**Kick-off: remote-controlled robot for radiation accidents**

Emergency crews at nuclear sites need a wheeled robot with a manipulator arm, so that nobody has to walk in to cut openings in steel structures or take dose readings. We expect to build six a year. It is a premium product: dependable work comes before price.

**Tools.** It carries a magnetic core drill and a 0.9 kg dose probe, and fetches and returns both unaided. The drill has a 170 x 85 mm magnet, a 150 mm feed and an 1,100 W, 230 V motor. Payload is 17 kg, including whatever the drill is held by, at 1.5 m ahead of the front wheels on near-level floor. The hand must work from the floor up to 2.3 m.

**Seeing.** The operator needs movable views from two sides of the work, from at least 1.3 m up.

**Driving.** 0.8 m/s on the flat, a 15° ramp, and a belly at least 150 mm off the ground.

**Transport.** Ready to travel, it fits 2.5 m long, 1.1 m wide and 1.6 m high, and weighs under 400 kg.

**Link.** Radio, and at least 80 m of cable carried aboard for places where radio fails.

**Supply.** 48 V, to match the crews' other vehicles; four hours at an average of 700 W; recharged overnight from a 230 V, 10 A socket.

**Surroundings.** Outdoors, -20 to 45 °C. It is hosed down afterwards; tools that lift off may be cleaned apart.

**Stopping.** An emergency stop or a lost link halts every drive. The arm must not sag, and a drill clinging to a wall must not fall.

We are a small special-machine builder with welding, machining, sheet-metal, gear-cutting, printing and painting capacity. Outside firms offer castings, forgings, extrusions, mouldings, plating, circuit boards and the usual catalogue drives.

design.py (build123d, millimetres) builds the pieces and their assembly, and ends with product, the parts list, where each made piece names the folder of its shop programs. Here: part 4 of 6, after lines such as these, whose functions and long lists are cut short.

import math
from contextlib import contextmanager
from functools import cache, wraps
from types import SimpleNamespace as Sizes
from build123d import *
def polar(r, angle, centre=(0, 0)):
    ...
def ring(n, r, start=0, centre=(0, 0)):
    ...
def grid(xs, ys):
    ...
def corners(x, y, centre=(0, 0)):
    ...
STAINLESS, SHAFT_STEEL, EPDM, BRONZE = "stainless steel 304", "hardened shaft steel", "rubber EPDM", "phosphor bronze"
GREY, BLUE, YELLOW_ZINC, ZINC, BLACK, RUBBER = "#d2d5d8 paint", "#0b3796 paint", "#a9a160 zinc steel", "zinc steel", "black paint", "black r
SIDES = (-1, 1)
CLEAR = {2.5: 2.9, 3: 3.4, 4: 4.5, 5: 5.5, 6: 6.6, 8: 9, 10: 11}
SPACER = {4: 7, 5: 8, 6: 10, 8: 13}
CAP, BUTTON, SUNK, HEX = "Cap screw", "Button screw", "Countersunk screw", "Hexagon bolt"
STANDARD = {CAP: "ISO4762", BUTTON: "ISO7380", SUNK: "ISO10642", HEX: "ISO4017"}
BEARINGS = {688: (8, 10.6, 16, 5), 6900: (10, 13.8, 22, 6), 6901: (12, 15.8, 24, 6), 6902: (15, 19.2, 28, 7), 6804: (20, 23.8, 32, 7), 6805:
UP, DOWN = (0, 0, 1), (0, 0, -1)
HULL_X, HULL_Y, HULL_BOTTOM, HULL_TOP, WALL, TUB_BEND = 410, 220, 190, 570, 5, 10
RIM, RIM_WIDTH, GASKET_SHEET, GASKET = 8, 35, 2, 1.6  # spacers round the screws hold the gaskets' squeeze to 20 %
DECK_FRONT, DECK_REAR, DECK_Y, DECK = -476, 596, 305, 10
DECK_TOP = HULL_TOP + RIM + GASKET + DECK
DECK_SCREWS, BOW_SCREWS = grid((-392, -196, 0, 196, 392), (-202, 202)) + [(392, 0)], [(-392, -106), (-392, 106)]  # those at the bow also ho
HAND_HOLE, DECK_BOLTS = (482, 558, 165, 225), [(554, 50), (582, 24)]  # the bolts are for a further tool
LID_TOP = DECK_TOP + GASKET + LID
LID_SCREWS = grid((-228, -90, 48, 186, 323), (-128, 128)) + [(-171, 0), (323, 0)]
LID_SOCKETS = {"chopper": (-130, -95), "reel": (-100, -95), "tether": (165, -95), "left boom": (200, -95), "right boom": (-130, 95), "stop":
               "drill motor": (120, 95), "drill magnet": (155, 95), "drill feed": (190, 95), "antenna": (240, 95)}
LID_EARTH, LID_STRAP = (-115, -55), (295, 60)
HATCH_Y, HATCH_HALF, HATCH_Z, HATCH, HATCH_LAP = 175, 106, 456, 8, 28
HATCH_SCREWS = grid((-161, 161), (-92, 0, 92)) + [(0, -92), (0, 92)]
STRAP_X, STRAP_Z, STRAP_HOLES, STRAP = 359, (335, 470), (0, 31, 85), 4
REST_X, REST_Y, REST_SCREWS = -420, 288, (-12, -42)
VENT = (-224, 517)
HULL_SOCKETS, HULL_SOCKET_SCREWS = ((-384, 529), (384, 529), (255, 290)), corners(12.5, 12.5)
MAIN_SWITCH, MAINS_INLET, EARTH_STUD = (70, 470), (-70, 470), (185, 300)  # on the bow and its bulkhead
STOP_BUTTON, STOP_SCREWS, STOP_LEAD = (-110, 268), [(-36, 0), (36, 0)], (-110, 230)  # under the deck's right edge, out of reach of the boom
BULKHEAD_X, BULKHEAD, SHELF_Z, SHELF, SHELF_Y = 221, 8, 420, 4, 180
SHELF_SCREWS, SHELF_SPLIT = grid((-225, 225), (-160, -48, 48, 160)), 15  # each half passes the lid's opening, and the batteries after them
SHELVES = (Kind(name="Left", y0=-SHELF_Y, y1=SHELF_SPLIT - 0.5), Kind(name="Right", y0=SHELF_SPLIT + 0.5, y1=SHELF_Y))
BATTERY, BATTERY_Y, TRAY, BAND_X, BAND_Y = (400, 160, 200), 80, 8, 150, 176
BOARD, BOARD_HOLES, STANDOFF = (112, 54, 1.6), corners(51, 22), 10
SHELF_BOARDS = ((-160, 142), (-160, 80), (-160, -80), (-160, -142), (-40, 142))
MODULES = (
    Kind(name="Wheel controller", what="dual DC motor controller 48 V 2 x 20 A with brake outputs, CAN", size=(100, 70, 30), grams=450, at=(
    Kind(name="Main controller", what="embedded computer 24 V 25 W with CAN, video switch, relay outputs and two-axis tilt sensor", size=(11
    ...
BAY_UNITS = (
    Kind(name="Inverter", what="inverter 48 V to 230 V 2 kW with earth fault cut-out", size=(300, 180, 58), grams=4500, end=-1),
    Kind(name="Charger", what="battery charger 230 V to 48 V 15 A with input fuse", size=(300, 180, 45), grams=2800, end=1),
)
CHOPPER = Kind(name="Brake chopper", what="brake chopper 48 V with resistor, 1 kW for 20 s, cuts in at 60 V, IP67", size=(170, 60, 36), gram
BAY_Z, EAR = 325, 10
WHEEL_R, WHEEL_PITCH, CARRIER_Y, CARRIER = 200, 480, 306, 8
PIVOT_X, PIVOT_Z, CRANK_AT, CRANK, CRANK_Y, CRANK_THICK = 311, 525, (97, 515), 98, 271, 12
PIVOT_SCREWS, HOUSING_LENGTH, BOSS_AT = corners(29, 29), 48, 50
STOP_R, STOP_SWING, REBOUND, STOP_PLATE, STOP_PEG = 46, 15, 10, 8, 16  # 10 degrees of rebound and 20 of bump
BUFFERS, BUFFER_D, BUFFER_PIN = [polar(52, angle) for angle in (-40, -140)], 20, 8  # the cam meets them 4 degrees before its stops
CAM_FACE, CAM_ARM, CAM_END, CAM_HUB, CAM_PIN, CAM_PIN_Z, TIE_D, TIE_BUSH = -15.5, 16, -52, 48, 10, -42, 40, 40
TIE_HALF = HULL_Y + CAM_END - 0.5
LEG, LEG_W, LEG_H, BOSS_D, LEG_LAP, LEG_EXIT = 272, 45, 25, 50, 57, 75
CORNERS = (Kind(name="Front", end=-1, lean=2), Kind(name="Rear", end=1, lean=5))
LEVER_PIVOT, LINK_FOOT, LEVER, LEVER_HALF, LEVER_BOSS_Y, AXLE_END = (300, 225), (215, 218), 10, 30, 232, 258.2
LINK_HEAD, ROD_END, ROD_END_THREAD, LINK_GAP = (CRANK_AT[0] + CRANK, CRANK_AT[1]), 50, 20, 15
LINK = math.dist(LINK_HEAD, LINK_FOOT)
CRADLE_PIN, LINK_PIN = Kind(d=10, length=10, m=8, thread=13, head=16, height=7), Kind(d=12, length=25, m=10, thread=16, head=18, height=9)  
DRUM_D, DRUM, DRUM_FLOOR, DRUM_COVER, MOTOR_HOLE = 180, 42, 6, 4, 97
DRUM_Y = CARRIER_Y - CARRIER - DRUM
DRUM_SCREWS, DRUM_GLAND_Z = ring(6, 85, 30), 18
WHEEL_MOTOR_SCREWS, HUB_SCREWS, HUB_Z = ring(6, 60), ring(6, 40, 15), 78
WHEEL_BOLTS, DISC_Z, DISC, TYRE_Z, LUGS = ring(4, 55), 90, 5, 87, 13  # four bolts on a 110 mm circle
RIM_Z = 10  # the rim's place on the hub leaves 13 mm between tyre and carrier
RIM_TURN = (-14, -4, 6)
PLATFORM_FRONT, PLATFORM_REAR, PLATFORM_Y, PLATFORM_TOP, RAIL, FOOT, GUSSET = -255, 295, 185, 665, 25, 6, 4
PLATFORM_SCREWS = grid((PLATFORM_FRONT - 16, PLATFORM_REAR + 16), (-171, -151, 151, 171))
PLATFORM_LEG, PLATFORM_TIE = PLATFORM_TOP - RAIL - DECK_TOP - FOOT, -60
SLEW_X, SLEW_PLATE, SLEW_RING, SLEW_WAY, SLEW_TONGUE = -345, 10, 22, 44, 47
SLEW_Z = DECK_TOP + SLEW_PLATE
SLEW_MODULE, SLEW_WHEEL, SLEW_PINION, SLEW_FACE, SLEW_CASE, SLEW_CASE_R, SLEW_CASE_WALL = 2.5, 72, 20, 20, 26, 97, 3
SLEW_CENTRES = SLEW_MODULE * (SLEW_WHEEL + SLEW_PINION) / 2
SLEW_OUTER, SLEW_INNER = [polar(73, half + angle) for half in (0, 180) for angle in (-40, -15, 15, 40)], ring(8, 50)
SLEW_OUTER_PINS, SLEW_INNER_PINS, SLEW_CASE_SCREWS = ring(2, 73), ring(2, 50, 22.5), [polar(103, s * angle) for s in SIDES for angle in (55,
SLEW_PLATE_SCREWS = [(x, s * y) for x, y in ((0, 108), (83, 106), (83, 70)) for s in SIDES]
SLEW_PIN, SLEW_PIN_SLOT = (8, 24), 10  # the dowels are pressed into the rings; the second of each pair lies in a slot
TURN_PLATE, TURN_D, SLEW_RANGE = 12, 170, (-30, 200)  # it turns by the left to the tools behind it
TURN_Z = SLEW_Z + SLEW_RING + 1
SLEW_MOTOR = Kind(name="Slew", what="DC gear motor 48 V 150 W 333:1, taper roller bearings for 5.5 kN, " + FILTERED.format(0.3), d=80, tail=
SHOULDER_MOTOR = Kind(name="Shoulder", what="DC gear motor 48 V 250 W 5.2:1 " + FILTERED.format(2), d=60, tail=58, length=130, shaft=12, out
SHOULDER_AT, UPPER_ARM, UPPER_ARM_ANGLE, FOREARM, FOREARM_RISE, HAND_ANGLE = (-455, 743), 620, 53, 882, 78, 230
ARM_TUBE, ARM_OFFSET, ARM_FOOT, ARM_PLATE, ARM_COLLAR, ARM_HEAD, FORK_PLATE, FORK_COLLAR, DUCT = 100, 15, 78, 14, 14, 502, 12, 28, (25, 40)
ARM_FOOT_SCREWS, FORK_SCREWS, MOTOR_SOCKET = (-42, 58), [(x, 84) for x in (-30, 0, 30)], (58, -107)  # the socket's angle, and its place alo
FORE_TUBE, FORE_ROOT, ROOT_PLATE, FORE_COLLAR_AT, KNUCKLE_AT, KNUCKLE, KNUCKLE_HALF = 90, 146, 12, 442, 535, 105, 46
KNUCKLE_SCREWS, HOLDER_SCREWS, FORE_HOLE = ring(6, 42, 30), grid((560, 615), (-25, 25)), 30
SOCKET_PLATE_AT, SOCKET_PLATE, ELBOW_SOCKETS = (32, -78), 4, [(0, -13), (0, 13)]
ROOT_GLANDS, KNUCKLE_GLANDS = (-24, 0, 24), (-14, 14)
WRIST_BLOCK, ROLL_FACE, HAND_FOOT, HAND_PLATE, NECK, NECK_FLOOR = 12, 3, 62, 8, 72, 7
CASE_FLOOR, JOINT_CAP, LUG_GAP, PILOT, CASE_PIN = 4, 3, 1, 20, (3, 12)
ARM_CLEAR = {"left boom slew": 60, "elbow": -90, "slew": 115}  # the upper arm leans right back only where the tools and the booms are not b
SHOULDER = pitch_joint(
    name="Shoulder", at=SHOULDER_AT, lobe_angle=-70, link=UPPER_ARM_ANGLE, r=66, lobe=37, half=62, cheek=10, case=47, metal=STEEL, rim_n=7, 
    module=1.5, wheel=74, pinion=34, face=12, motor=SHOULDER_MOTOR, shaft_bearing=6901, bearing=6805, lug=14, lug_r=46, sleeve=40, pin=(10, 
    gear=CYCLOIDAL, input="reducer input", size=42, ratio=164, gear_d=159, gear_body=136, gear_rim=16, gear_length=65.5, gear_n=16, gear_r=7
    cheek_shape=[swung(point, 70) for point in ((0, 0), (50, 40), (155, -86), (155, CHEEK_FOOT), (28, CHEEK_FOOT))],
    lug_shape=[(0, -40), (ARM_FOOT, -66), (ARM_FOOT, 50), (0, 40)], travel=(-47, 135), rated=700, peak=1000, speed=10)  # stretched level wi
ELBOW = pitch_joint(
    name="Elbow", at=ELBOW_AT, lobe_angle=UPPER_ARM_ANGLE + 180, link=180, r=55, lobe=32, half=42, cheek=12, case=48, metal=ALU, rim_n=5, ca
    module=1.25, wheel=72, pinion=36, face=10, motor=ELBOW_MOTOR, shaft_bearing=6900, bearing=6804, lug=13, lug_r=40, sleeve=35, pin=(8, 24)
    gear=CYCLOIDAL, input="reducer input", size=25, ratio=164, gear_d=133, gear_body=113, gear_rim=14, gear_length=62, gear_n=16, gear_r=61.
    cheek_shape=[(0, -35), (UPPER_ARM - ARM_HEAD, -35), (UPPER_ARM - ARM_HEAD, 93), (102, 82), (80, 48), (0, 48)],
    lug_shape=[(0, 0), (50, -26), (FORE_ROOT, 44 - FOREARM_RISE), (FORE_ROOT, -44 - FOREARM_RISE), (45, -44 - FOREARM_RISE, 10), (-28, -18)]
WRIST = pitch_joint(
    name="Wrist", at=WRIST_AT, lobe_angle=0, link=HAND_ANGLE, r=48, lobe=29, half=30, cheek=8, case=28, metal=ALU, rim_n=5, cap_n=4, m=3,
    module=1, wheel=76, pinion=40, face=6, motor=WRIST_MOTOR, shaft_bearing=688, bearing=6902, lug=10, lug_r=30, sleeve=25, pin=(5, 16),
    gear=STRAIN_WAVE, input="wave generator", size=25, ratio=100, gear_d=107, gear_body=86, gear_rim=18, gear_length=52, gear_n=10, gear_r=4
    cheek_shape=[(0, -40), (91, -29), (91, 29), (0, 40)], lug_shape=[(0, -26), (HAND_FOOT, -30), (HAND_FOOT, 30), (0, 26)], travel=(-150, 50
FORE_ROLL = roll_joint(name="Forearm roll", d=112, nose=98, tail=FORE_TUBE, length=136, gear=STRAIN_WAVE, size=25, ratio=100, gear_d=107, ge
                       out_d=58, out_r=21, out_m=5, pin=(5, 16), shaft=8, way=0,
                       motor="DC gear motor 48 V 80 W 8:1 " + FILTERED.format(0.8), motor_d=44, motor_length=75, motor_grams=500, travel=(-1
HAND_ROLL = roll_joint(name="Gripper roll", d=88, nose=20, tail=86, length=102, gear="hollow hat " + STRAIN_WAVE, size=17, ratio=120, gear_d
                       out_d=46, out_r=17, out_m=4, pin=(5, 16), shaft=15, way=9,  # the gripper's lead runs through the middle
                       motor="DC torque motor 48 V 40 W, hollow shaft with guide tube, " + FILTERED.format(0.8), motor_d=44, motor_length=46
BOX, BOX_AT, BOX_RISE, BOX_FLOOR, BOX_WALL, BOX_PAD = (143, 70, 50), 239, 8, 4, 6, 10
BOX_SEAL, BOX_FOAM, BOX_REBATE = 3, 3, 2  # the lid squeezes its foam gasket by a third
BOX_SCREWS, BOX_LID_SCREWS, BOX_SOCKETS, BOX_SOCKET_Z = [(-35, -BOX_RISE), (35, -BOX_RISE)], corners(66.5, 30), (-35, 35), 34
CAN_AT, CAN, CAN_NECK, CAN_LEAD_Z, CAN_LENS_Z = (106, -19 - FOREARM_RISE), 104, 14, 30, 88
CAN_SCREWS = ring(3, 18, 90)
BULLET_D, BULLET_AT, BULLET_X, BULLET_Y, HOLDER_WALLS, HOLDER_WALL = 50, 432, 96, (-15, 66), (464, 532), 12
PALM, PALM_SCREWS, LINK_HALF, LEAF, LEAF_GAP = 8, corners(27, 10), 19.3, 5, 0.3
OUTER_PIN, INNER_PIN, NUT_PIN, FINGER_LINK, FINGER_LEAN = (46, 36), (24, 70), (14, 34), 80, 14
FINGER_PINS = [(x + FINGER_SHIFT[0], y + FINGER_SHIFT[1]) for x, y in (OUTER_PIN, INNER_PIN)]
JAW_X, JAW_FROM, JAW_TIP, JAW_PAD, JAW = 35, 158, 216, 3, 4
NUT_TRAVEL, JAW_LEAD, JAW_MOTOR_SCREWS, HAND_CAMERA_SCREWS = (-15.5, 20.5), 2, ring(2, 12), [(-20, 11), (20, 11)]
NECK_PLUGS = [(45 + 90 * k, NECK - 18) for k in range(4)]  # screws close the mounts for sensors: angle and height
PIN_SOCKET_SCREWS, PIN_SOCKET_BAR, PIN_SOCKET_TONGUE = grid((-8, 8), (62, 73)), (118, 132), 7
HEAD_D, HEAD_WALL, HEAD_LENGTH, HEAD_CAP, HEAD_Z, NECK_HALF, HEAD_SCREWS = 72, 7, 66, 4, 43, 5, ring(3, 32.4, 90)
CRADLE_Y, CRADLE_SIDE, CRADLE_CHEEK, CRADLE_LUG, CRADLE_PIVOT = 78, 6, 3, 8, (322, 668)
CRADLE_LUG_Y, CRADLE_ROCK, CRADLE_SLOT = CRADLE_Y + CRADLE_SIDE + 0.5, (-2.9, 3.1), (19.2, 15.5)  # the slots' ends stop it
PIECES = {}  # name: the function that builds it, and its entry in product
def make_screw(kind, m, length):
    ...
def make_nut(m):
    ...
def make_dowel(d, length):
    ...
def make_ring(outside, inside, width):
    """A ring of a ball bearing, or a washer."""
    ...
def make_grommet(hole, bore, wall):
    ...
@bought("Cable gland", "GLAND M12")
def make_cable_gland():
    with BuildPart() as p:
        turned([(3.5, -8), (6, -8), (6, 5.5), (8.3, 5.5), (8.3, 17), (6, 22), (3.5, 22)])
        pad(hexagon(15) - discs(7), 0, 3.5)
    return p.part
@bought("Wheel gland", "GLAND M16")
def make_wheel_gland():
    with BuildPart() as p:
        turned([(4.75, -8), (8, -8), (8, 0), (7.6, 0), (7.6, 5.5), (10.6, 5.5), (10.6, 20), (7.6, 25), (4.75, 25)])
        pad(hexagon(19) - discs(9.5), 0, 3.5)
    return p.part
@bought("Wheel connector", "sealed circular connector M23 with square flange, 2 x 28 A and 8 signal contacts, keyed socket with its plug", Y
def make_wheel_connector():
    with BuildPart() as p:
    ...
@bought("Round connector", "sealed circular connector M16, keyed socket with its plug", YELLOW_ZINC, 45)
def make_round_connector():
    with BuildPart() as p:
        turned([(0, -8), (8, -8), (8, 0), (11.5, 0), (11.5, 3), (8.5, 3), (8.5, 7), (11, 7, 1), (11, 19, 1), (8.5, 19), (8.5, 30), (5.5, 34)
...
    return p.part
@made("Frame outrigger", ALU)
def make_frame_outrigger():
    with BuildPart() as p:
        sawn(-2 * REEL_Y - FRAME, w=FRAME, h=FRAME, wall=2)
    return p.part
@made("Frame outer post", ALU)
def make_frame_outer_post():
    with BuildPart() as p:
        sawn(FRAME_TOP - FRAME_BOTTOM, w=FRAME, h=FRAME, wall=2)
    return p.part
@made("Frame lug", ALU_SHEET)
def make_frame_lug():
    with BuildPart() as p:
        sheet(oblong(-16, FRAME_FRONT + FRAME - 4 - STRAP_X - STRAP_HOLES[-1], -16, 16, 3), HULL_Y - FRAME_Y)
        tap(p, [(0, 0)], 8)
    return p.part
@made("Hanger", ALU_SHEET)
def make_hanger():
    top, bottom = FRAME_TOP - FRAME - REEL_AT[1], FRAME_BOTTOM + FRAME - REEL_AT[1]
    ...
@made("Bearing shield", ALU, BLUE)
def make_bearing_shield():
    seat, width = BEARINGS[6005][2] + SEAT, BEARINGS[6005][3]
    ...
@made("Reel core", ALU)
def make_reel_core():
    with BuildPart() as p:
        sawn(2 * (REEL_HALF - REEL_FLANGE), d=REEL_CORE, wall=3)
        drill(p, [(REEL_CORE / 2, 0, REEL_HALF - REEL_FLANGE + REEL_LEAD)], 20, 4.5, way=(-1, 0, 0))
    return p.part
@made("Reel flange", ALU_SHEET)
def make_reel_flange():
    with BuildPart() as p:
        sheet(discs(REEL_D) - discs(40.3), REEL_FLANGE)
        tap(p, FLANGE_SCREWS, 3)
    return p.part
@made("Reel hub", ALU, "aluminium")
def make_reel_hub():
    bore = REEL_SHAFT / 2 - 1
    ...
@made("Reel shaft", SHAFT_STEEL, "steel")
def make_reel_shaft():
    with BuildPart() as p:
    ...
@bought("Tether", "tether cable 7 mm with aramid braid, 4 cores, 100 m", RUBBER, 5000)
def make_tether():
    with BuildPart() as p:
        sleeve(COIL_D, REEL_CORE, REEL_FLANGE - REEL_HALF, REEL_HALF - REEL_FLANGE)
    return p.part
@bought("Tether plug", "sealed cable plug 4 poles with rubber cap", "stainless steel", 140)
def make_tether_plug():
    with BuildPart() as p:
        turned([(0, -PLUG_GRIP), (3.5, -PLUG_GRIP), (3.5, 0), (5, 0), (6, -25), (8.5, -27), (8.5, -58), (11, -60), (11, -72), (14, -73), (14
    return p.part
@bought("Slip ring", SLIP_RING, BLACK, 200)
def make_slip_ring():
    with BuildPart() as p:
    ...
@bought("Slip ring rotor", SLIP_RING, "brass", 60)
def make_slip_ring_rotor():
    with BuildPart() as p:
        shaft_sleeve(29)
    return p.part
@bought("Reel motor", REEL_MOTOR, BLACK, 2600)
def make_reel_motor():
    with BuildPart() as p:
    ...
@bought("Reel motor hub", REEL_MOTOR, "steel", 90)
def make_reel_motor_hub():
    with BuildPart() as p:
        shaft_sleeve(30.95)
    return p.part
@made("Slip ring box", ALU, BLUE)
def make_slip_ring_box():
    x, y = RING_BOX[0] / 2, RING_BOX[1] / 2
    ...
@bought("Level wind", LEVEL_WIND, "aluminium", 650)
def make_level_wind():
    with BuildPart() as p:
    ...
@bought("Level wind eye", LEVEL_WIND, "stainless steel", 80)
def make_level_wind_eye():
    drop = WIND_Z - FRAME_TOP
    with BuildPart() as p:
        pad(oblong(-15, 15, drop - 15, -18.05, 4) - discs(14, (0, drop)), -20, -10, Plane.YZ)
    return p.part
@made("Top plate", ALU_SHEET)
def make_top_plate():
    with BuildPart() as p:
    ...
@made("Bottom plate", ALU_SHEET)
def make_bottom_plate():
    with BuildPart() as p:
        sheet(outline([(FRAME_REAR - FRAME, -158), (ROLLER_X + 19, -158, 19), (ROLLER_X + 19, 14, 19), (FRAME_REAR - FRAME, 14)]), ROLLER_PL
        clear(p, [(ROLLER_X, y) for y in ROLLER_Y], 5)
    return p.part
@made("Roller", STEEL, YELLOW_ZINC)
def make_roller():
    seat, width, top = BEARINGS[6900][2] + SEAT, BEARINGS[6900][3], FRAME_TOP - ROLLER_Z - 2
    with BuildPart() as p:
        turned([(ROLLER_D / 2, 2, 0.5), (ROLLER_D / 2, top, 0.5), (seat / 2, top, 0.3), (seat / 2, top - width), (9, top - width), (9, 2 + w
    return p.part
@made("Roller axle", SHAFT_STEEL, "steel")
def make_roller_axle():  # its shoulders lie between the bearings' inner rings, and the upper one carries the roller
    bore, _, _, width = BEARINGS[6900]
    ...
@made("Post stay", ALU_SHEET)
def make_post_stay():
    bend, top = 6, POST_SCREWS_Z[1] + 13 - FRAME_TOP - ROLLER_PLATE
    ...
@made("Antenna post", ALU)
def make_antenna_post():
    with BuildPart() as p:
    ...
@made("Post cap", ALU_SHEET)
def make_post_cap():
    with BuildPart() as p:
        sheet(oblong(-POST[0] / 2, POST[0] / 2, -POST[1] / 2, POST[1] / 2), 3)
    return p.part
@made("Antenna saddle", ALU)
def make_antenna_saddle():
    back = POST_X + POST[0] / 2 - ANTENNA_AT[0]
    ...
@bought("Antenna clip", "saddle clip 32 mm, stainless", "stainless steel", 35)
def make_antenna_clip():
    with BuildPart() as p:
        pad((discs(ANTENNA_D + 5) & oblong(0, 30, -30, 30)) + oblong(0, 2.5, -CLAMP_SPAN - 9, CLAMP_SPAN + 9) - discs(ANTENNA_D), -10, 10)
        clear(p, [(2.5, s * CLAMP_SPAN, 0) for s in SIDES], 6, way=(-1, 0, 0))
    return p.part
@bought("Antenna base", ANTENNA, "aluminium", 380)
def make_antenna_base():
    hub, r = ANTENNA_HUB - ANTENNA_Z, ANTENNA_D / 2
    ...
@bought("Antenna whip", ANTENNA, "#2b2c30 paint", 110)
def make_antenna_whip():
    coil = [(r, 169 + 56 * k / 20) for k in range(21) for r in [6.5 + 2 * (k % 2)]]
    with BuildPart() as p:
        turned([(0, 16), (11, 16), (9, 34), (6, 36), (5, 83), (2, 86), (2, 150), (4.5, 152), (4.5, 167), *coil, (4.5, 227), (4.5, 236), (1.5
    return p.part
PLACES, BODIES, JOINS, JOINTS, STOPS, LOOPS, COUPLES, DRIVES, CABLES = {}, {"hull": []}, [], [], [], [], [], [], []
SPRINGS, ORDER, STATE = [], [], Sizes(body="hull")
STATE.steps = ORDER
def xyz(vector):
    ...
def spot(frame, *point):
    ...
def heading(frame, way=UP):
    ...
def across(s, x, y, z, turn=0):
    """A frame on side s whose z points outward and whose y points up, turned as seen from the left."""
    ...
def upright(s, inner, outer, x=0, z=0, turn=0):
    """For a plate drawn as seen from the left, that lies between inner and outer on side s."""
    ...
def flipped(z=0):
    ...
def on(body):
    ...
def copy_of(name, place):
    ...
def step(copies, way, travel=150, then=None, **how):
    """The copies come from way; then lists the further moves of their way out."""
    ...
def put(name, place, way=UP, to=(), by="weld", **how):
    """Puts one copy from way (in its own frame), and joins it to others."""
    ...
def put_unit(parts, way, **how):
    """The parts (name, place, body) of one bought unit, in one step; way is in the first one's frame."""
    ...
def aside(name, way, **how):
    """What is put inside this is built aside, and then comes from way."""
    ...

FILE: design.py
def stock(name, what, function, *sizes):
    PIECES.setdefault(name, (cache(lambda: function(*sizes)), {"bought": what, "finish": ZINC}))
    return name


def screws(kind, m, length, frame, points, z, way=UP, travel=None, then=None, lock="thread lock"):
    """Screws, pre-coated with their lock, whose heads bear at z in the frame and look up or down in it."""
    name = stock(f"{kind} M{m}x{length}, {lock}", f"{STANDARD[kind]} M{m}x{length}", make_screw, kind, m, length)
    copies = [copy_of(name, frame * Pos(x, y, z) * Rot(0 if way == UP else 180, 0, 0)) for x, y in points]
    step(copies, heading(frame, way), travel or length + 2, then)
    return copies


def nuts(m, frame, points, z, way=UP, travel=None, then=None):
    name = stock(f"Nut M{m}", f"ISO4032 M{m}", make_nut, m)
    step([copy_of(name, frame * Pos(x, y, z) * Rot(0 if way == UP else 180, 0, 0)) for x, y in points], heading(frame, way), travel or 2 * m, then)


def spacers(m, length, frame, points):
    """Spacers that lie below the frame's z = 0."""
    name = stock(f"Spacer M{m}x{length}", f"round steel spacer for M{m}, {SPACER[m]} x {length}", make_ring, SPACER[m], CLEAR[m], length)
    step([copy_of(name, frame * Pos(x, y, -length)) for x, y in points], heading(frame), length + 2)


def dowel(d, length, place, to, way=UP):
    return put(stock(f"Dowel pin {d}x{length}", f"ISO2338 {d}x{length}", make_dowel, d, length), place, way, to, "press")


def grommet(hole, bore, wall, place, to):
    """Snapped into a hole from the place's z."""
    name = f"Grommet {hole}x{bore}x{wall}"
    PIECES.setdefault(name, (cache(lambda: make_grommet(hole, bore, wall)), {"bought": f"rubber grommet for a hole of {hole}, bore {bore}", "material": EPDM, "finish": RUBBER}))
    put(name, place, to=to, by="press", travel=wall + 2)


def bearing(size, place, inner_body, outer_body, seat, way=UP):
    bore, between, outside, width = BEARINGS[size]
    inner = stock(f"Bearing {size} inner ring", f"BEARING {size}", make_ring, between, bore, width)
    outer = stock(f"Bearing {size} outer ring", f"BEARING {size}", make_ring, outside, between, width)
    rings = put_unit([(inner, place, inner_body), (outer, place, outer_body)], way)
    JOINS.append([rings[1], seat, "press"])
    return rings[0]


def joint(name, carrier, body, frame, travel=None, kind="hinge", way=UP, **words):
    JOINTS.append({"name": name, "type": kind, "on": carrier, "moves": body, "at": spot(frame, 0, 0, 0), "axis": heading(frame, way), **({"range": list(travel)} if travel else {}), **words})


def drive(name, by, rated, peak, speed, brake=True):
    DRIVES.append({"joint": name, "by": list(by), "rated": rated, "peak": peak, "speed": speed, "brake": brake})


def spring(copy, first, a, second, b):
    SPRINGS.append({"copy": copy, "from": [first, xyz(a)], "to": [second, xyz(b)]})


def loop(first, second, frame, **words):
    LOOPS.append({"between": [first, second], "at": spot(frame, 0, 0, 0), "axis": heading(frame), **words})


def cable(d, *runs, finish=RUBBER):
    """A cable along runs (body, frame, point, point ...), each point in its frame."""
    bodies, points = zip(*[(body, Vector(spot(frame, *point))) for body, frame, *run in runs for point in run])
    chords = [(b - a).normalized() for a, b in zip(points, points[1:])]
    ways = [(a + b).normalized() for a, b in zip(chords[:1] + chords, chords + chords[-1:])]
    CABLES.append({"d": d, "finish": finish, "through": [[body, xyz(point), xyz(way)] for body, point, way in zip(bodies, points, ways)]})


def show(*moves):
    pose = {one["joint"]: 0 for one in DRIVES if "wheel" not in one["joint"]}
    return [{"move": (pose := {**pose, **joints}), "seconds": seconds} for seconds, joints in moves]


def copies(name):
    return [place * PIECES[name][0]() for place in PLACES[name]]


def entry(name):
    """The piece as product lists it, with its threads."""
    build, words = PIECES[name]
    features = getattr(build(), "features", None)
    tapped = [{"male": False, "d": h.d, "pitch": h.pitch, "from": xyz(h.at), "to": xyz(h.at + h.way * h.depth)} for h in features.holes if h.pitch] if features else []
    threads = (features.threads if features else []) + (tapped if "bought" in words else [])
    return {**words, **({"threads": threads} if threads else {})}


WORLD = Location()


WHEELS = []
NAMES = {-1: "left", 1: "right"}


def fit_board(frame):
    step([copy_of("Board spacer", frame * Pos(x, y, 0)) for x, y in BOARD_HOLES], heading(frame))
    put("Driver board", frame * Pos(0, 0, STANDOFF))
    screws(BUTTON, 3, 6, frame, BOARD_HOLES, STANDOFF + BOARD[2])


def athwart(x, z, end=1):
    """A frame on a cross wall; its z points to that end, its y up."""
    return Location(Plane((x, 0, z), x_dir=(0, end, 0), z_dir=(end, 0, 0)))


def weld_hull():
    floor = HULL_BOTTOM + WALL
    tub = put("Hull tub", Pos(0, 0, HULL_BOTTOM))
    put("Battery tray", Pos(0, 0, floor), to=tub)
    walls = [put("Bulkhead", athwart(end * BULKHEAD_X, 0, end), (0, 1, 0), tub) for end in SIDES]
    sides = [put("Hull side", upright(s, HULL_Y - WALL, HULL_Y), (0, 0, -s), [tub, *walls]) for s in SIDES]
    put("Hull rim", Pos(0, 0, HULL_TOP), to=[tub, *sides])
    for s in SIDES:
        for x, z in HULL_SOCKETS:
            put("Wheel connector", across(s, x, HULL_Y, z))
            screws(BUTTON, 3, 8, across(s, x, HULL_Y, z), HULL_SOCKET_SCREWS, 4, travel=40)
        put("Breather vent", across(s, VENT[0], HULL_Y, VENT[1]))
        for end, z in grid(SIDES, STRAP_Z):
            frame = across(s, end * STRAP_X, HULL_Y, z, 0 if end != s else 180)
            put("Strap", frame)
            screws(CAP, 6, 16, frame, [(u, 0) for u in STRAP_HOLES[:2]], STRAP)
            nuts(6, frame, [(u, 0) for u in STRAP_HOLES[:2]], -WALL, DOWN, travel=40, then=[(-end * 40, 0, 0), (0, 0, 400)])


def fit_pivot(frame, cam_frame, body):
    """Housing, torsion bush, stop plate with its buffers, and cam; gives what the shaft and its joint need."""
    on("hull")
    with aside(body + " housing", heading(frame)):
        housing = put("Pivot housing", frame)
        shell, *bush = put_unit([("Torsion bush sleeve", frame, "hull"), ("Torsion bush", frame, "hull"), ("Torsion bush core", frame, body)], DOWN)
        JOINS.append([shell, housing, "press"])
    with aside(body + " stop", heading(frame, DOWN), travel=60, then=[(0, 0, 150)]):
        plate = put("Stop plate", frame * Pos(0, 0, -WALL - STOP_PLATE))
        put("Pivot bush", frame * Pos(0, 0, -WALL - 10), DOWN, plate, "press")
        for x, y in BUFFERS:
            pin = dowel(BUFFER_PIN, 24, frame * Pos(x, y, -WALL - 24), plate, DOWN)
            put("Stop buffer", frame * Pos(x, y, -WALL - 26), DOWN, pin, "press")
    screws(BUTTON, 8, 20, frame, PIVOT_SCREWS, 6)  # flange and screws are set in sealant, which is not drawn
    on(body)
    with aside(body + " cam", heading(frame, DOWN), travel=60, then=[(0, 0, 150)]):
        cam = put("Stop cam", cam_frame)
        pegs = [dowel(STOP_PEG, 26, cam_frame * Pos(x, y, CAM_FACE - CAM_ARM), cam) for x, y in ring(2, STOP_R)]
    return Sizes(body=body, frame=cam_frame, bush=bush, plate=plate, cam=cam, peg=pegs[0])


def close_pivot(pivot, shaft, axis, end):
    """The pin through cam and shaft, and the joint, whose bump turns toward that end."""
    on(pivot.body)
    pin = pivot.frame * Pos(-22.5, 0, CAM_PIN_Z) * Rot(0, 90, 0)
    amidships = UP if end * heading(pin)[0] < 0 else DOWN
    put("Cam pin", pin, amidships, [pivot.cam, shaft], "press", travel=50)
    travel = sorted((-end * REBOUND, end * (2 * STOP_SWING - REBOUND)))
    joint(pivot.body, "hull", pivot.body, axis, travel, holds_by=pivot.bush)
    STOPS.extend({"joint": pivot.body, "at": angle, "between": [pivot.peg, pivot.plate]} for angle in travel)


def fit_wheel_drive(name, s, x, gland):
    """Gearmotor and drum on a carrier; gives the drum's frame."""
    frame = across(s, x, CARRIER_Y, WHEEL_R)
    turn = Rot(0, 0, -s * RIM_TURN[round(x / WHEEL_PITCH) + 1])
    motor = put_unit([("Wheel motor", frame, STATE.body), ("Wheel motor flange", frame * turn, name)], UP)
    drum = across(-s, x, CARRIER - CARRIER_Y, WHEEL_R, gland if s > 0 else gland + 180)
    put("Wheel drum", drum)  # both its faces are set in sealant, which is not drawn
    screws(CAP, 8, 25, drum, WHEEL_MOTOR_SCREWS, DRUM_FLOOR)
    put("Wheel gland", drum * Pos(DRUM_D / 2, 0, DRUM_GLAND_Z) * Rot(0, 90, 0))
    joint(name, STATE.body, name, across(-1, x, -s * CARRIER_Y, WHEEL_R))
    drive(name, motor, 45, 150, 288)  # 250 W at 3000 rpm is 0.8 N m, and 45 through 63:1 at 90 %
    WHEELS.append(Sizes(name=name, frame=frame * turn, s=s, x=x, drum=drum, lever=STATE.body))
    return drum


def fit_corners(corner):
    x, names = corner.end * PIVOT_X, {s: f"{NAMES[s]} {corner.name.lower()}" for s in SIDES}
    pivots = {s: fit_pivot(across(s, x, HULL_Y, PIVOT_Z), across(s, x, HULL_Y, PIVOT_Z, corner.end * (REBOUND - STOP_SWING)), names[s] + " lever") for s in SIDES}
    with aside(corner.name.lower() + " tie", UP):  # it floats on both shafts, and is listed with the right lever
        tie = put("Pivot tie", across(1, x, 0, PIVOT_Z))
        for s in SIDES:
            put("Tie bush", across(s, x, TIE_HALF - TIE_BUSH, PIVOT_Z), to=tie, by="press")
    for s, pivot in pivots.items():
        on(pivot.body)
        with aside(pivot.body, (0, s, 0), travel=200):
            shaft = put("Leg shaft", pivot.frame, to=pivot.bush[1], by="press")
            hanging = Pos(x, s * (CARRIER_Y - CARRIER - LEG_H / 2), PIVOT_Z) * Rot(0, -corner.lean, 0) * Rot(0, 0, 90 + 90 * s) * Pos(0, 0, -LEG)
            leg = put("Leg", hanging, DOWN, shaft)
            put(corner.name + " carrier", upright(s, CARRIER_Y - CARRIER, CARRIER_Y, corner.end * WHEEL_PITCH, WHEEL_R), (0, 0, -s), leg)
            grommet(22, 17, 3, hanging * Pos(0, LEG_H / 2, LEG - LEG_EXIT) * Rot(-90, 0, 0), leg)
            drum = fit_wheel_drive(names[s] + " wheel", s, corner.end * WHEEL_PITCH, 180 if corner.end > 0 else 0)
            put("Drum cover", drum * Pos(0, 0, DRUM))
            screws(BUTTON, 5, 12, drum, DRUM_SCREWS, DRUM + DRUM_COVER)
        close_pivot(pivot, shaft, across(-1, x, -s * HULL_Y, PIVOT_Z), corner.end)
        WHEELS[-1].leg = hanging


def close_link_pin(frame):
    put("Link washer", frame * Pos(0, 0, -2), DOWN, travel=20)
    nuts(LINK_PIN.m, frame, [(0, 0)], -2, DOWN)


def fit_middle(s):
    lever, crank, link = (f"{NAMES[s]} {word}" for word in ("middle lever", "crank", "link"))
    on("hull")
    pivot, pin = across(s, LEVER_PIVOT[0], 0, LEVER_PIVOT[1]), f"Shoulder screw {LINK_PIN.d}x{LINK_PIN.length}"
    upper, lower = across(s, LINK_HEAD[0], DRUM_Y, LINK_HEAD[1]), across(-s, LINK_FOOT[0], -CRANK_Y, LINK_FOOT[1])
    put("Axle seal", pivot * Pos(0, 0, HULL_Y + (GASKET - GASKET_SHEET) / 2))
    put("Axle collar", pivot * Pos(0, 0, HULL_Y + GASKET), to="Lever axle-1", by="clamp")
    on(lever)
    with aside(lever, (0, s, 0)):
        plate = put("Middle lever", upright(s, DRUM_Y - LEVER, DRUM_Y, 0, WHEEL_R))
        boss = put("Lever boss", pivot * Pos(0, 0, LEVER_BOSS_Y), DOWN, plate)
        put("Lever bush", pivot * Pos(0, 0, LEVER_BOSS_Y), DOWN, boss, "press")
        with aside(lever + " drive", (0, s, 0)):
            put("Middle carrier", upright(s, CARRIER_Y - CARRIER, CARRIER_Y, 0, WHEEL_R))
            drum = fit_wheel_drive(f"{NAMES[s]} middle wheel", s, 0, 0)
        screws(CAP, 5, 20, drum, DRUM_SCREWS, DRUM + LEVER)
        put(pin, lower)
    on("hull")
    put("Axle washer", pivot * Pos(0, 0, AXLE_END))
    screws(CAP, 8, 20, pivot, [(0, 0)], AXLE_END + 4)
    sprung = fit_pivot(across(s, CRANK_AT[0], HULL_Y, CRANK_AT[1]), across(s, CRANK_AT[0], HULL_Y, CRANK_AT[1], REBOUND - STOP_SWING), crank)
    slant = math.degrees(math.atan2(LINK_FOOT[1] - LINK_HEAD[1], LINK_FOOT[0] - LINK_HEAD[0]))
    head = across(-1, LINK_HEAD[0], -s * (DRUM_Y + LINK_GAP / 2), LINK_HEAD[1], slant)
    with aside(crank, (0, s, 0)):
        shaft = put("Crank shaft", sprung.frame, to=sprung.bush[1], by="press")
        put("Crank", across(s, CRANK_AT[0], CRANK_Y, CRANK_AT[1], 90 + 90 * s), to=shaft)
        on(link)
        with aside(link, (0, -s, 0)):
            rod = head * Rot(0, 90, 0)
            put("Link rod", rod * Pos(0, 0, ROD_END - ROD_END_THREAD))
            put("Link nut", rod * Pos(0, 0, ROD_END), DOWN)
            put("Link nut", rod * Pos(0, 0, LINK - ROD_END - 6))
            put("Upper rod end", head, (-1, 0, 0))
            put("Lower rod end", head * Pos(LINK, 0, 0) * Rot(0, 0, 180), (-1, 0, 0))
        on(crank)
        put(pin, upper)
        close_link_pin(upper)
    close_pivot(sprung, shaft, across(-1, CRANK_AT[0], -s * HULL_Y, CRANK_AT[1]), 1)
    on(lever)
    close_link_pin(lower)
    joint(lever, "hull", lever, pivot * Pos(0, 0, LEVER_BOSS_Y + 13))
    joint(link, crank, link, head)
    loop(link, lever, head * Pos(LINK, 0, 0))


def fit_wheels():
    for wheel in WHEELS:
        on(wheel.name)
        put("Wheel hub", wheel.frame * Pos(0, 0, HUB_Z))
        screws(CAP, 6, 20, wheel.frame, HUB_SCREWS, HUB_Z + 13)
        with aside(wheel.name, (0, wheel.s, 0)):
            rim = put("Wheel rim", wheel.frame * Pos(0, 0, RIM_Z))
            wheel.tyre = put("Tyre", across(-1 if wheel.x == 0 else 1, wheel.x, (-1 if wheel.x == 0 else 1) * wheel.s * (CARRIER_Y + RIM_Z + TYRE_Z), WHEEL_R), to=rim, by="press")
        screws(CAP, 10, 20, wheel.frame, WHEEL_BOLTS, RIM_Z + DISC_Z + DISC)


def fill_hull():
    on("hull")
    floor, shelf = HULL_BOTTOM + WALL, Pos(0, 0, SHELF_Z + SHELF)
    for s in SIDES:
        put("Battery", Pos(0, s * BATTERY_Y, floor))
    step([copy_of("Battery stud", Pos(x, y, floor + TRAY)) for x, y in corners(BAND_X, BAND_Y)], UP, 400)
    for s in SIDES:
        put("Battery band", Pos(s * BAND_X, 0, floor + BATTERY[2]), travel=200)
    screws(CAP, 6, 16, WORLD, corners(BAND_X, BAND_Y), floor + BATTERY[2] + 3, travel=200)
    for unit in BAY_UNITS:
        frame = athwart(unit.end * (BULKHEAD_X + BULKHEAD), BAY_Z, unit.end)
        put(unit.name, frame, (0, 1, 0))
        screws(CAP, 4, 12, frame, ears(unit), 3)
    stud_at = athwart(-BULKHEAD_X - BULKHEAD, 0, -1)
    way_out = [(0, 0, 140), (0, 80, 0), (0, 0, 200)]
    put("Earth lug", stud_at * Pos(*EARTH_STUD, 0), travel=12, then=way_out)
    screws(CAP, 5, 10, stud_at, [EARTH_STUD], 2, then=way_out)
    for name, (y, z) in (("Main switch", MAIN_SWITCH), ("Mains inlet", MAINS_INLET)):
        put(name, athwart(-HULL_X, z, -1) * Pos(-y, 0, 0))
    for half in SHELVES:
        with aside(half.name.lower() + " shelf", UP):
            put(half.name + " electronics shelf", Pos(0, 0, SHELF_Z))
            for unit in MODULES:
                for x, y in lying_on(half, unit.at):
                    put(unit.name, shelf * Pos(x, y, 0))
                    screws(CAP, 4, 8, shelf * Pos(x, y, 0), ears(unit), 3)
            for x, y in lying_on(half, SHELF_BOARDS):
                fit_board(shelf * Pos(x, y, 0))
    screws(CAP, 4, 12, shelf, SHELF_SCREWS, 0)


def fit_gasket(name, face, points, m):
    put(name, face * Pos(0, 0, (GASKET - GASKET_SHEET) / 2))
    spacers(m, GASKET, face * Pos(0, 0, GASKET), points)


def close_hull():
    """Every screw that passes into the hull has sealant under its head, which is not drawn"""
    stern = athwart(HULL_X, HATCH_Z)
    fit_gasket("Hatch gasket", stern, HATCH_SCREWS, 4)
    put("Hatch", stern * Pos(0, 0, GASKET))
    screws(CAP, 4, 16, stern, HATCH_SCREWS, GASKET + HATCH)
    fit_gasket("Deck gasket", Pos(0, 0, HULL_TOP + RIM), DECK_SCREWS + BOW_SCREWS, 8)
    with aside("deck", UP):
        grommet(10, 5, DECK, Pos(*STOP_LEAD, DECK_TOP), put("Deck", Pos(0, 0, DECK_TOP - DECK)))
        put("Stop button", Pos(*STOP_BUTTON, DECK_TOP - DECK), DOWN)
        screws(CAP, 4, 12, Pos(*STOP_BUTTON, DECK_TOP - DECK), STOP_SCREWS, -3, DOWN)
        for s in SIDES:
            put("Bow rest", across(-1, REST_X, s * REST_Y, DECK_TOP), (0, 1, 0))
            screws(CAP, 5, 20, WORLD, [(REST_X + u, -s * REST_Y) for u in REST_SCREWS], DECK_TOP - DECK, DOWN)
    screws(SUNK, 8, 20, WORLD, DECK_SCREWS, DECK_TOP)
    screws(HEX, 8, 12, WORLD, DECK_BOLTS, DECK_TOP)


def fit_lid():
    """It goes on when the arm has been wired to the shelf, and lifts off again with the arm in place."""
    on("hull")
    fit_gasket("Lid gasket", Pos(0, 0, DECK_TOP), LID_SCREWS, 5)
    with aside("lid", UP):
        put("Lid", Pos(0, 0, DECK_TOP + GASKET))
        put("Earth lug", Pos(*LID_EARTH, DECK_TOP + GASKET - 2) * Rot(0, 0, 90), DOWN)
        screws(CAP, 5, 10, WORLD, [LID_EARTH], DECK_TOP + GASKET - 2, DOWN)
        put("Earth lug", Pos(*LID_STRAP, LID_TOP) * Rot(0, 0, -90))
        screws(CAP, 5, 10, WORLD, [LID_STRAP], LID_TOP + 2)
        step([copy_of("Round connector", Pos(x, y, LID_TOP)) for x, y in LID_SOCKETS.values()], UP)
        put(CHOPPER.name, Pos(*CHOPPER.at, LID_TOP))
        screws(CAP, 4, 12, Pos(*CHOPPER.at, LID_TOP), ears(CHOPPER), 3)
    screws(CAP, 5, 20, WORLD, LID_SCREWS, LID_TOP)


def fit_chassis():
    weld_hull()
    put("Lever axle", across(1, LEVER_PIVOT[0], -AXLE_END, LEVER_PIVOT[1]))
    for s in SIDES:
        fit_middle(s)
    for corner in CORNERS:
        fit_corners(corner)
    fit_wheels()
    fill_hull()
    close_hull()


ARM = Sizes()


def geared(rotor, wheel_joint, pinion_copy, wheel_copy, ratio):
    COUPLES.append({"follows": rotor, "drive": wheel_joint, "ratio": ratio, "between": [pinion_copy, wheel_copy]})


def fit_motor(motor, frame, rotor, turn, way=DOWN, **how):
    return put_unit([(f"{motor.name} motor", frame, STATE.body), (f"{motor.name} motor shaft", frame * Rot(0, 0, turn), rotor)], way, **how)


def meshing(wheel, pinion, turn):
    """The turn of a pinion on the x axis whose gap meets the tooth of a wheel that is turned so far."""
    return 180 + 180 / pinion - turn * wheel / pinion


def fit_turret():
    """Slew plate and ring are set in sealant, which is not drawn"""
    on("hull")
    slew, top = Pos(SLEW_X, 0, SLEW_Z), Pos(SLEW_X, 0, TURN_Z)
    motor_frame, turn = Pos(SLEW_X + SLEW_CENTRES, 0, DECK_TOP), meshing(SLEW_WHEEL, SLEW_PINION, 0)
    with aside("slew plate", UP, travel=170):
        put("Slew plate", slew * Pos(0, 0, -SLEW_PLATE))
        motor = fit_motor(SLEW_MOTOR, motor_frame, "slew rotor", turn)
        screws(SUNK, SLEW_MOTOR.m, 20, motor_frame, ring(4, SLEW_MOTOR.r, 45), SLEW_PLATE)
        on("slew rotor")
        small = put("Slew pinion", motor_frame * Pos(0, 0, SLEW_PLATE + 1) * Rot(0, 0, turn), to=motor[1], by="glue")
    on("hull")
    screws(SUNK, 8, 30, WORLD, BOW_SCREWS, SLEW_Z)
    screws(CAP, 8, 20, slew, SLEW_PLATE_SCREWS, 0)
    with aside("slewing ring", UP):
        wheel, inner = put_unit([("Slew bearing outer ring", slew, "turret"), ("Slew bearing inner ring", slew, "hull")], UP)
        on("hull")
        for x, y in SLEW_INNER_PINS:
            dowel(*SLEW_PIN, slew * Pos(x, y, 1 - SLEW_PLATE), inner, DOWN)
        on("turret")
        for x, y in SLEW_OUTER_PINS:
            dowel(*SLEW_PIN, top * Pos(x, y, -TURN_PLATE), wheel)
    on("hull")
    screws(CAP, 8, 20, slew, SLEW_INNER, SLEW_RING - 11, travel=40)
    put("Slew case", slew)
    screws(CAP, 4, 12, slew, SLEW_CASE_SCREWS, 4)
    on("turret")
    with aside("turret", UP):
        turn_plate = put("Turn plate", top)
        weld_cheeks(SHOULDER, turn_plate)
    screws(SUNK, 8, 30, top, SLEW_OUTER, TURN_PLATE)
    put("Turret seal", top, to=turn_plate, by="press", travel=20)
    joint("slew", "hull", "turret", slew * Pos(0, 0, SLEW_RING / 2), SLEW_RANGE)
    joint("slew rotor", "hull", "slew rotor", motor_frame)
    geared("slew rotor", "slew", small, wheel, -SLEW_WHEEL / SLEW_PINION)
    drive("slew", motor, 200, 300, 15)  # 150 W at 3000 rpm is 0.48 N m, and 350 through 333:1 at 65 % and 3.6:1 at 95 %


def fit_platform():
    """The carrier of the tools, which lifts off with them."""
    on("hull")
    y, z = PLATFORM_Y - RAIL / 2, PLATFORM_TOP - RAIL / 2
    with aside("platform", UP, travel=300):
        cross = put("Platform cross tube", across(1, PLATFORM_REAR - RAIL / 2, RAIL - PLATFORM_Y, z))
        rails = [put("Platform rail", athwart(PLATFORM_FRONT, z) * Pos(s * y, 0, 0), (s, 0, 0), cross) for s in SIDES]
        put("Platform front tube", across(1, PLATFORM_TIE, RAIL - PLATFORM_Y, z), (0, 1, 0), rails)
        for s in SIDES:
            put("Cradle lug", upright(s, CRADLE_LUG_Y, CRADLE_LUG_Y + CRADLE_LUG, *CRADLE_PIVOT), (1, 0, 0), cross)
        for (s, rail), (end, x) in grid(zip(SIDES, rails), ((-1, PLATFORM_FRONT), (1, PLATFORM_REAR))):
            leg = put("Platform leg", Pos(x - end * RAIL / 2, s * y, DECK_TOP + FOOT), DOWN, rail)
            put("Platform gusset", across(end, x - end * RAIL, end * (s * (PLATFORM_Y - GUSSET / 2)) - GUSSET / 2, PLATFORM_TOP - RAIL), (0, -1, 0), [leg, rail])
            put("Platform foot", Location(Plane((x, 0, DECK_TOP + FOOT * (end != s)), x_dir=(end, 0, 0), z_dir=(0, 0, end * s))), (0, 0, -end * s), leg)
    screws(CAP, 8, 20, WORLD, PLATFORM_SCREWS, DECK_TOP + FOOT)


def centre(j):
    return across(-1, j.at[0], 0, j.at[1], j.lobe_angle)


def link(j):
    """The frame of the link that the joint moves: x along it, z to the left."""
    return across(-1, j.at[0], 0, j.at[1], j.link)


def along(j, distance, offset=0):
    """A frame across that link: z along it, x to the left."""
    return link(j) * Pos(distance, -offset, 0) * Location(Plane((0, 0, 0), x_dir=UP, z_dir=(1, 0, 0)))


def weld_cheeks(j, base):
    put(f"{j.name} near cheek", centre(j) * Pos(0, 0, j.half), UP, base)
    put(f"{j.name} far cheek", centre(j) * Pos(0, 0, -j.half - j.cheek), DOWN, base)


def weld_lugs(j, base):
    j.near_lug = put(f"{j.name} near lug", link(j) * Pos(0, 0, j.half - LUG_GAP - j.lug), (-1, 0, 0), base)
    j.far_lug = put(f"{j.name} far lug", link(j) * Pos(0, 0, LUG_GAP - j.half), (-1, 0, 0), base)
    put(f"{j.name} shaft sleeve", link(j) * Pos(0, 0, LUG_GAP - j.half + j.lug), (-1, 0, 0), [j.near_lug, j.far_lug])


def fit_lug_bearing(j, carrier, body):
    j.inner_ring = bearing(j.bearing, link(j) * Pos(0, 0, j.half - LUG_GAP - j.seat_width), carrier, body, j.near_lug)


def close_joint(j, carrier, body):
    """With the link's lugs between the cheeks: dowels, reducer, gear case, trunnion, shaft and covers."""
    name, outside = j.name.lower(), j.half + j.cheek
    shaft, rotor, near, far = name + " input", name + " rotor", centre(j) * Pos(0, 0, outside), Pos(0, 0, -outside) * Rot(180, 0, 0)
    on(body)
    for x, y in j.lug_pins:  # pressed into the lug through the far cheek's bore, with the anvil between the lugs; the reducer slides onto them, so its bearings feel no press
        dowel(*j.pin, link(j) * Pos(x, y, LUG_GAP - j.half - j.pin[1] / 2), j.far_lug, DOWN)
    gear = put_unit([(f"{j.name} reducer", centre(j) * far, carrier), (f"{j.name} reducer flange", link(j) * far, body), (f"{j.name} {j.input}", centre(j) * far, shaft)], UP)
    on(carrier)
    screws(CAP, j.gear_m, 25, centre(j) * far, j.gear_screws, j.gear_rim)
    put(f"{j.name} reducer can", centre(j) * far)
    screws(BUTTON, 3, 8, centre(j) * far, j.can_screws, j.back + 3)
    on(body)
    screws(CAP, j.out_m, {8: 30, 5: 20}[j.out_m], link(j), j.lug_screws, LUG_GAP - j.half + j.lug, travel=3 * j.half + 40)
    on(carrier)
    motor_frame, turn = near * Pos(j.centres, 0, 0), meshing(j.wheel, j.pinion, 0)
    with aside(name + " case", heading(near), travel=200):
        case = put(f"{j.name} gear case", near)
        for x, y in j.case_pins:
            dowel(*CASE_PIN, near * Pos(x, y, j.case + j.cover - CASE_PIN[1]), case)
        motor = fit_motor(j.motor, motor_frame, rotor, turn)
        screws(SUNK, j.motor.m, 12, near, j.motor_screws, CASE_FLOOR, travel=j.case + 12)
        on(rotor)
        small = put(f"{j.name} pinion", motor_frame * Pos(0, 0, j.teeth_z - 1) * Rot(0, 0, turn), to=motor[1], by="glue")
    on(carrier)
    trunnion = put(f"{j.name} trunnion", near * Pos(0, 0, CASE_FLOOR), to=j.inner_ring, by="press")
    screws(SUNK, j.m, 20 if j.m > 3 else 16, near, j.trunnion_screws, CASE_FLOOR + j.flange, travel=j.case + 20)
    screws(SUNK, j.motor.m, 12, near, j.case_screws, CASE_FLOOR, travel=j.case + 12)
    bearing(j.shaft_bearing, near * Pos(0, 0, CASE_FLOOR + 1), shaft, carrier, trunnion)
    on(shaft)
    with aside(shaft, heading(near), travel=280):
        bar = put(f"{j.name} input shaft", centre(j) * Pos(0, 0, -j.shaft_end))
        wheel = put(f"{j.name} gear wheel", near)
        length = j.shaft + 10 - j.shaft % 4
        dowel(cross_pin(j), length, near * Pos(-length / 2, 0, j.pin_z) * Rot(0, 90, 0), [bar, wheel])
    on(carrier)
    cover, top = put(f"{j.name} gear cover", near * Pos(0, 0, j.case)), j.case + j.cover  # case, cover and caps are set in sealant, which is not drawn
    screws(BUTTON, 3, 12, near, j.cover_screws, top)
    bearing(j.shaft_bearing, near * Pos(0, 0, j.case), shaft, carrier, cover)
    put(f"{j.name} bearing cap", near * Pos(0, 0, top))
    put(f"{j.name} pinion cap", near * Pos(0, 0, top))
    screws(BUTTON, 3, 8, near, j.cap_screws + j.pinion_cap_screws, top + JOINT_CAP)
    joint(name, carrier, body, centre(j), j.travel, **({"after": ARM_CLEAR} if j is SHOULDER else {}))
    joint(shaft, carrier, shaft, near)
    joint(rotor, carrier, rotor, motor_frame)
    COUPLES.append({"follows": shaft, "drive": name, "ratio": -j.ratio, "between": [gear[2], gear[1]], "unit": True})
    geared(rotor, shaft, small, wheel, -j.wheel / j.pinion)
    drive(name, motor, j.rated, j.peak, j.speed)


def fill_roll_joint(j, mouth, carrier, body):
    name = j.name.lower()
    rotor, motor_frame = name + " rotor", mouth * Pos(0, 0, -j.recess)
    on(carrier)
    motor = put_unit([(f"{j.name} motor", motor_frame, carrier), (f"{j.name} motor shaft", motor_frame, rotor)], UP)
    screws(BUTTON, 3, 12, motor_frame, j.motor_screws, 4, travel=j.recess + 12)
    gear = put_unit([(f"{j.name} reducer", mouth, carrier), (f"{j.name} reducer flange", mouth, body), (f"{j.name} wave generator", mouth, rotor)], UP)
    screws(CAP, j.gear_m, 25, mouth, j.gear_screws, 15 - j.gear_length, travel=j.gear_length + 15)
    j.mouth = mouth
    joint(name, carrier, body, mouth, j.travel)
    joint(rotor, carrier, rotor, motor_frame)
    COUPLES.append({"follows": rotor, "drive": name, "ratio": -j.ratio, "between": [gear[2], gear[1]], "unit": True})
    drive(name, motor, j.rated, j.peak, j.speed)


def press_roll_dowels(j, hub):
    """On the bench, before the hub goes onto the reducer's flange."""
    for x, y in j.out_pins:
        dowel(*j.pin, j.mouth * Pos(x, y, ROLL_FACE - j.pin[1] / 2), hub, DOWN)


def fit_upper_arm():
    on("upper arm")
    root, head = ARM_FOOT + ARM_PLATE, ARM_HEAD - FORK_PLATE
    with aside("upper arm", heading(link(SHOULDER), (1, 0, 0)), travel=200):
        foot = put("Arm foot plate", along(SHOULDER, ARM_FOOT))
        weld_lugs(SHOULDER, foot)
        screws(CAP, 4, 25, along(SHOULDER, root), arm_foot_screws(), 0)
        tube = put("Arm tube", along(SHOULDER, root, ARM_OFFSET), to=foot)
        put("Arm collar", along(SHOULDER, root, ARM_OFFSET), to=[foot, tube], travel=450)
        put("Arm duct", along(SHOULDER, root + ARM_COLLAR, ARM_OFFSET - (ARM_TUBE + DUCT[0]) / 2), (0, -1, 0), tube)
        collar = put("Fork collar", along(SHOULDER, head - FORK_COLLAR, ARM_OFFSET), to=tube)
        weld_cheeks(ELBOW, put("Fork plate", along(SHOULDER, head), to=collar))
        screws(CAP, 4, 12, along(SHOULDER, head), FORK_SCREWS, 0, DOWN)
        fit_lug_bearing(SHOULDER, "turret", "upper arm")
    close_joint(SHOULDER, "turret", "upper arm")
    on("turret")
    ARM.motor_socket = centre(SHOULDER) * Pos(SHOULDER.centres, 0, SHOULDER.half + SHOULDER.cheek + MOTOR_SOCKET[1]) * Rot(0, 0, MOTOR_SOCKET[0]) * Rot(0, 90, 0) * Pos(0, 0, SHOULDER_MOTOR.tail / 2)
    put("Round connector", ARM.motor_socket, travel=20)

def fit_forearm():
    on("forearm")
    at = lambda distance: along(ELBOW, distance, FOREARM_RISE)
    mouth, knuckle = at(KNUCKLE_AT + KNUCKLE + FORE_ROLL.length), at(KNUCKLE_AT + KNUCKLE / 2) * Location(Plane((0, 0, 0), x_dir=UP, z_dir=(0, -1, 0)))
    boxes = [at(BOX_AT) * Pos(0, BOX_RISE, 0) * Rot(0, 90 * s, 0) * Pos(0, 0, FORE_TUBE / 2 + BOX_PAD) for s in SIDES]
    sockets = link(ELBOW) * Location(Plane(SOCKET_PLATE_AT, x_dir=UP, z_dir=polar(1, 188)))
    with aside("forearm", UP, travel=200):
        root = put("Forearm root plate", at(FORE_ROOT))
        weld_lugs(ELBOW, root)
        put("Elbow socket plate", sockets * Pos(0, 0, -SOCKET_PLATE), to=ELBOW.near_lug)
        tube = put("Forearm tube", at(FORE_ROOT + ROOT_PLATE), to=root)
        put("Forearm collar", at(FORE_COLLAR_AT), to=tube)
        for box in boxes:
            put("Box pad", box * Pos(0, 0, -BOX_PAD), to=tube)
        put("Forearm roll housing", mouth, to=put("Knuckle", knuckle, (1, 0, 0), tube))
        put("Tube grommet", at(BOX_AT), (0, -1, 0), tube, "press", travel=10)
        fit_lug_bearing(ELBOW, "upper arm", "forearm")
    close_joint(ELBOW, "upper arm", "forearm")
    on("forearm")
    step([copy_of("Round connector", sockets * Pos(x, y, 0)) for x, y in ELBOW_SOCKETS], heading(sockets), 30)
    step([copy_of("Cable gland", at(FORE_ROOT) * Pos(0, y, 0) * flipped()) for y in ROOT_GLANDS], heading(at(0), DOWN), 12)
    ARM.boards = [box * Pos(0, 0, BOX_FLOOR) * Rot(0, 0, turn) for box, turn in zip(boxes, (180, 0))]
    for box, board in zip(boxes, ARM.boards):
        put("Driver box", box)
        screws(BUTTON, 5, 12, box, BOX_SCREWS, BOX_FLOOR, travel=BOX[2] + 12)
        fit_board(board)
        put("Driver box gasket", box * Pos(0, 0, BOX[2] - (BOX_REBATE + BOX_FOAM) / 2))
        put("Driver box lid", box * Pos(0, 0, BOX[2]))
        screws(BUTTON, 3, 10, box, BOX_LID_SCREWS, BOX[2] + 3)
        step([copy_of("Round connector", box * Pos(u, -BOX[1] / 2, BOX_SOCKET_Z) * Rot(90, 0, 0)) for u in BOX_SOCKETS], DOWN, 30)
    put("Knuckle cover", knuckle * Pos(0, 0, KNUCKLE_HALF))
    screws(BUTTON, 3, 12, knuckle, KNUCKLE_SCREWS, KNUCKLE_HALF + 6)
    step([copy_of("Cable gland", knuckle * Pos(x, KNUCKLE_HALF, 0) * Rot(-90, 0, 0)) for x in KNUCKLE_GLANDS], heading(knuckle, (0, 1, 0)), 30)
    holder = at(0) * Pos(KNUCKLE_HALF, 0, 0)
    mouths = {y: [at(z + HOLDER_WALL / 2) * Pos(BULLET_X + BULLET_D / 2 + 8, y, 0) * Rot(0, 90, 0) for z in HOLDER_WALLS] for y in BULLET_Y}
    with aside("camera holder", heading(holder, (1, 0, 0))):
        printed = put("Camera holder", holder)
        for place in sum(mouths.values(), []):
            put("Thread insert", place, to=printed, by="press", travel=20)
    screws(CAP, 5, 16, holder * Rot(0, 90, 0), [(-u, v) for u, v in HOLDER_SCREWS], 8, lock="nylon patch")
    for y in BULLET_Y:
        put("Forearm camera", at(BULLET_AT) * Pos(BULLET_X, y, 0), travel=200)
        step([copy_of("Set screw M5x8, nylon patch", place) for place in mouths[y]], (0, -1, 0), 20)
    can = link(ELBOW) * Pos(*CAN_AT, ELBOW.half - LUG_GAP)
    grommet(10, 6, 5, can * Pos(0, 2 - HEAD_D / 2, CAN_LEAD_Z) * Rot(90, 0, 0), put("Elbow camera can", can))
    screws(CAP, 4, 30, can, CAN_SCREWS, CAN_NECK + 7, travel=CAN + 16)
    put("Camera module", can * Pos(HEAD_D / 2, 0, CAN_LENS_Z) * Rot(0, 90, 0), travel=30)
    put("Head cap", can * Pos(0, 0, CAN))
    screws(SUNK, 3, 10, can, HEAD_SCREWS, CAN + HEAD_CAP)
    fill_roll_joint(FORE_ROLL, mouth, "forearm", "wrist fork")
    on("wrist fork")
    with aside("wrist fork", heading(mouth)):
        block = put("Wrist block", mouth * Pos(0, 0, ROLL_FACE))
        weld_cheeks(WRIST, block)
        press_roll_dowels(FORE_ROLL, block)
    screws(CAP, FORE_ROLL.out_m, 25, mouth, FORE_ROLL.out_screws, ROLL_FACE + WRIST_BLOCK, travel=170)
    ARM.forearm, ARM.boxes, ARM.knuckle, ARM.can, ARM.sockets = at(0), boxes, knuckle, can, sockets


def fit_hand():
    on("hand")
    mouth = along(WRIST, HAND_FOOT + HAND_PLATE + HAND_ROLL.length)
    with aside("hand", heading(mouth)):
        foot = put("Hand foot plate", along(WRIST, HAND_FOOT))
        weld_lugs(WRIST, foot)
        put("Gripper roll housing", mouth, to=foot)
        put("Cable gland", along(WRIST, HAND_FOOT) * flipped(), travel=12)
        fit_lug_bearing(WRIST, "wrist fork", "hand")
    close_joint(WRIST, "wrist fork", "hand")
    fill_roll_joint(HAND_ROLL, mouth, "hand", "gripper")
    on("gripper")
    with aside("gripper neck", heading(mouth)):
        neck = put("Gripper neck", mouth * Pos(0, 0, ROLL_FACE))
        press_roll_dowels(HAND_ROLL, neck)
        grommet(8, 4, 8, mouth * Pos(0, 33, ROLL_FACE + 16) * Rot(-90, 0, 0), neck)
    screws(CAP, HAND_ROLL.out_m, 16, mouth, HAND_ROLL.out_screws, ROLL_FACE + NECK_FLOOR, travel=NECK + 16)
    for angle, z in NECK_PLUGS:
        screws(CAP, 5, 10, mouth * Pos(0, 0, ROLL_FACE + z) * Rot(0, 0, angle) * Rot(0, 90, 0), [(0, 0)], 33)
    fit_gripper(mouth * Pos(0, 0, ROLL_FACE + NECK))


def fit_gripper(palm):
    plane, cheek_z = palm * Rot(90, 0, 0), LINK_HALF + LEAF_GAP
    pin = lambda frame, point: frame * Pos(*point, -25)
    with aside("palm", heading(palm)):
        base = put("Palm", palm)
        cheeks = [put("Palm cheek", plane * Pos(0, 0, z), way, base) for z, way in ((cheek_z, UP), (-cheek_z - LEAF, DOWN))]
        motor, screw, nut = put_unit([("Jaw motor", palm, "gripper"), ("Jaw screw", palm, "jaw screw"), ("Jaw nut", palm * Pos(0, 0, NUT_PIN[1]), "jaw nut")], DOWN)
        screws(SUNK, 3, 12, palm, JAW_MOTOR_SCREWS, PALM, travel=90)
    screws(SUNK, 4, 16, palm, PALM_SCREWS, PALM, travel=90)
    on("jaw nut")
    yoke = put("Jaw yoke", plane * Pos(0, NUT_PIN[1], 0), (0, 1, 0), travel=80)
    joint("jaws", "gripper", "jaw nut", palm * Pos(0, 0, NUT_PIN[1]), NUT_TRAVEL, "slide")
    joint("jaw screw", "gripper", "jaw screw", palm)
    COUPLES.append({"follows": "jaw screw", "drive": "jaws", "ratio": -360 / JAW_LEAD, "between": [screw, nut], "unit": True})
    drive("jaws", (motor, screw), 2500, 2900, 4, False)  # at the nut, whose screw locks itself; each jaw gets 520 N, at most 600
    for side, frame in (("left", plane), ("right", plane * Rot(0, 180, 0))):
        crank, stay, finger = (f"{side} {word}" for word in ("finger crank", "finger link", "finger"))
        lever = frame * Pos(*OUTER_PIN, 0)
        on(crank)
        with aside(crank, heading(frame, (1, 0, 0))):
            back = put("Crank back", lever * Rot(0, 0, 90 - FINGER_LEAN) * Pos(0, -4, 0) * Rot(90, 0, 0))
            put("Finger crank", lever * Pos(0, 0, LINK_HALF - LEAF), UP, back)
            put("Finger crank", lever * Pos(0, 0, -LINK_HALF), DOWN, back)
        on("jaw nut")
        dowel(5, 36, frame * Pos(*NUT_PIN, -18), yoke)
        on(stay)
        put("Finger link", frame * Pos(*INNER_PIN, 0) * Rot(0, 0, 90 - FINGER_LEAN), (1, 0, 0))
        on("gripper")
        for point in (OUTER_PIN, INNER_PIN):
            dowel(6, 50, pin(frame, point), cheeks)
        on(finger)
        with aside(finger, heading(palm)):
            face = frame * Location(Plane((JAW_X, 0, 0), x_dir=(0, 1, 0), z_dir=(1, 0, 0)))
            jaw = put("Jaw", face * Pos(0, 0, JAW_PAD))
            sides = [put("Finger side", frame * Pos(0, 0, z), way, jaw) for z, way in ((cheek_z, UP), (-cheek_z - LEAF, DOWN))]
            put("Jaw pad", face, DOWN, jaw, "glue")
        for point in FINGER_PINS:
            dowel(6, 50, pin(frame, point), sides)
        joint(crank, "gripper", crank, lever)
        joint(stay, "gripper", stay, frame * Pos(*INNER_PIN, 0))
        joint(finger, crank, finger, frame * Pos(*FINGER_PINS[0], 0))
        loop(stay, finger, frame * Pos(*FINGER_PINS[1], 0))
        loop(crank, "jaw nut", frame * Pos(*NUT_PIN, 0), type="slot", along=heading(frame, Vector(NUT_PIN[0] - OUTER_PIN[0], NUT_PIN[1] - OUTER_PIN[1], 0).normalized()))
    on("gripper")
    camera = plane * Rot(0, 180, 0) * Pos(0, 0, cheek_z + LEAF)
    put("Gripper camera", camera)
    screws(CAP, 4, 8, camera, HAND_CAMERA_SCREWS, 3)
    for frame in (plane * Pos(0, 0, cheek_z + LEAF), camera):
        put("Pin socket", frame, travel=40)
        screws(BUTTON, 5, 12, frame, PIN_SOCKET_SCREWS, PIN_SOCKET_TONGUE)
    ARM.palm, ARM.camera = palm, camera


CAMERAS = {}
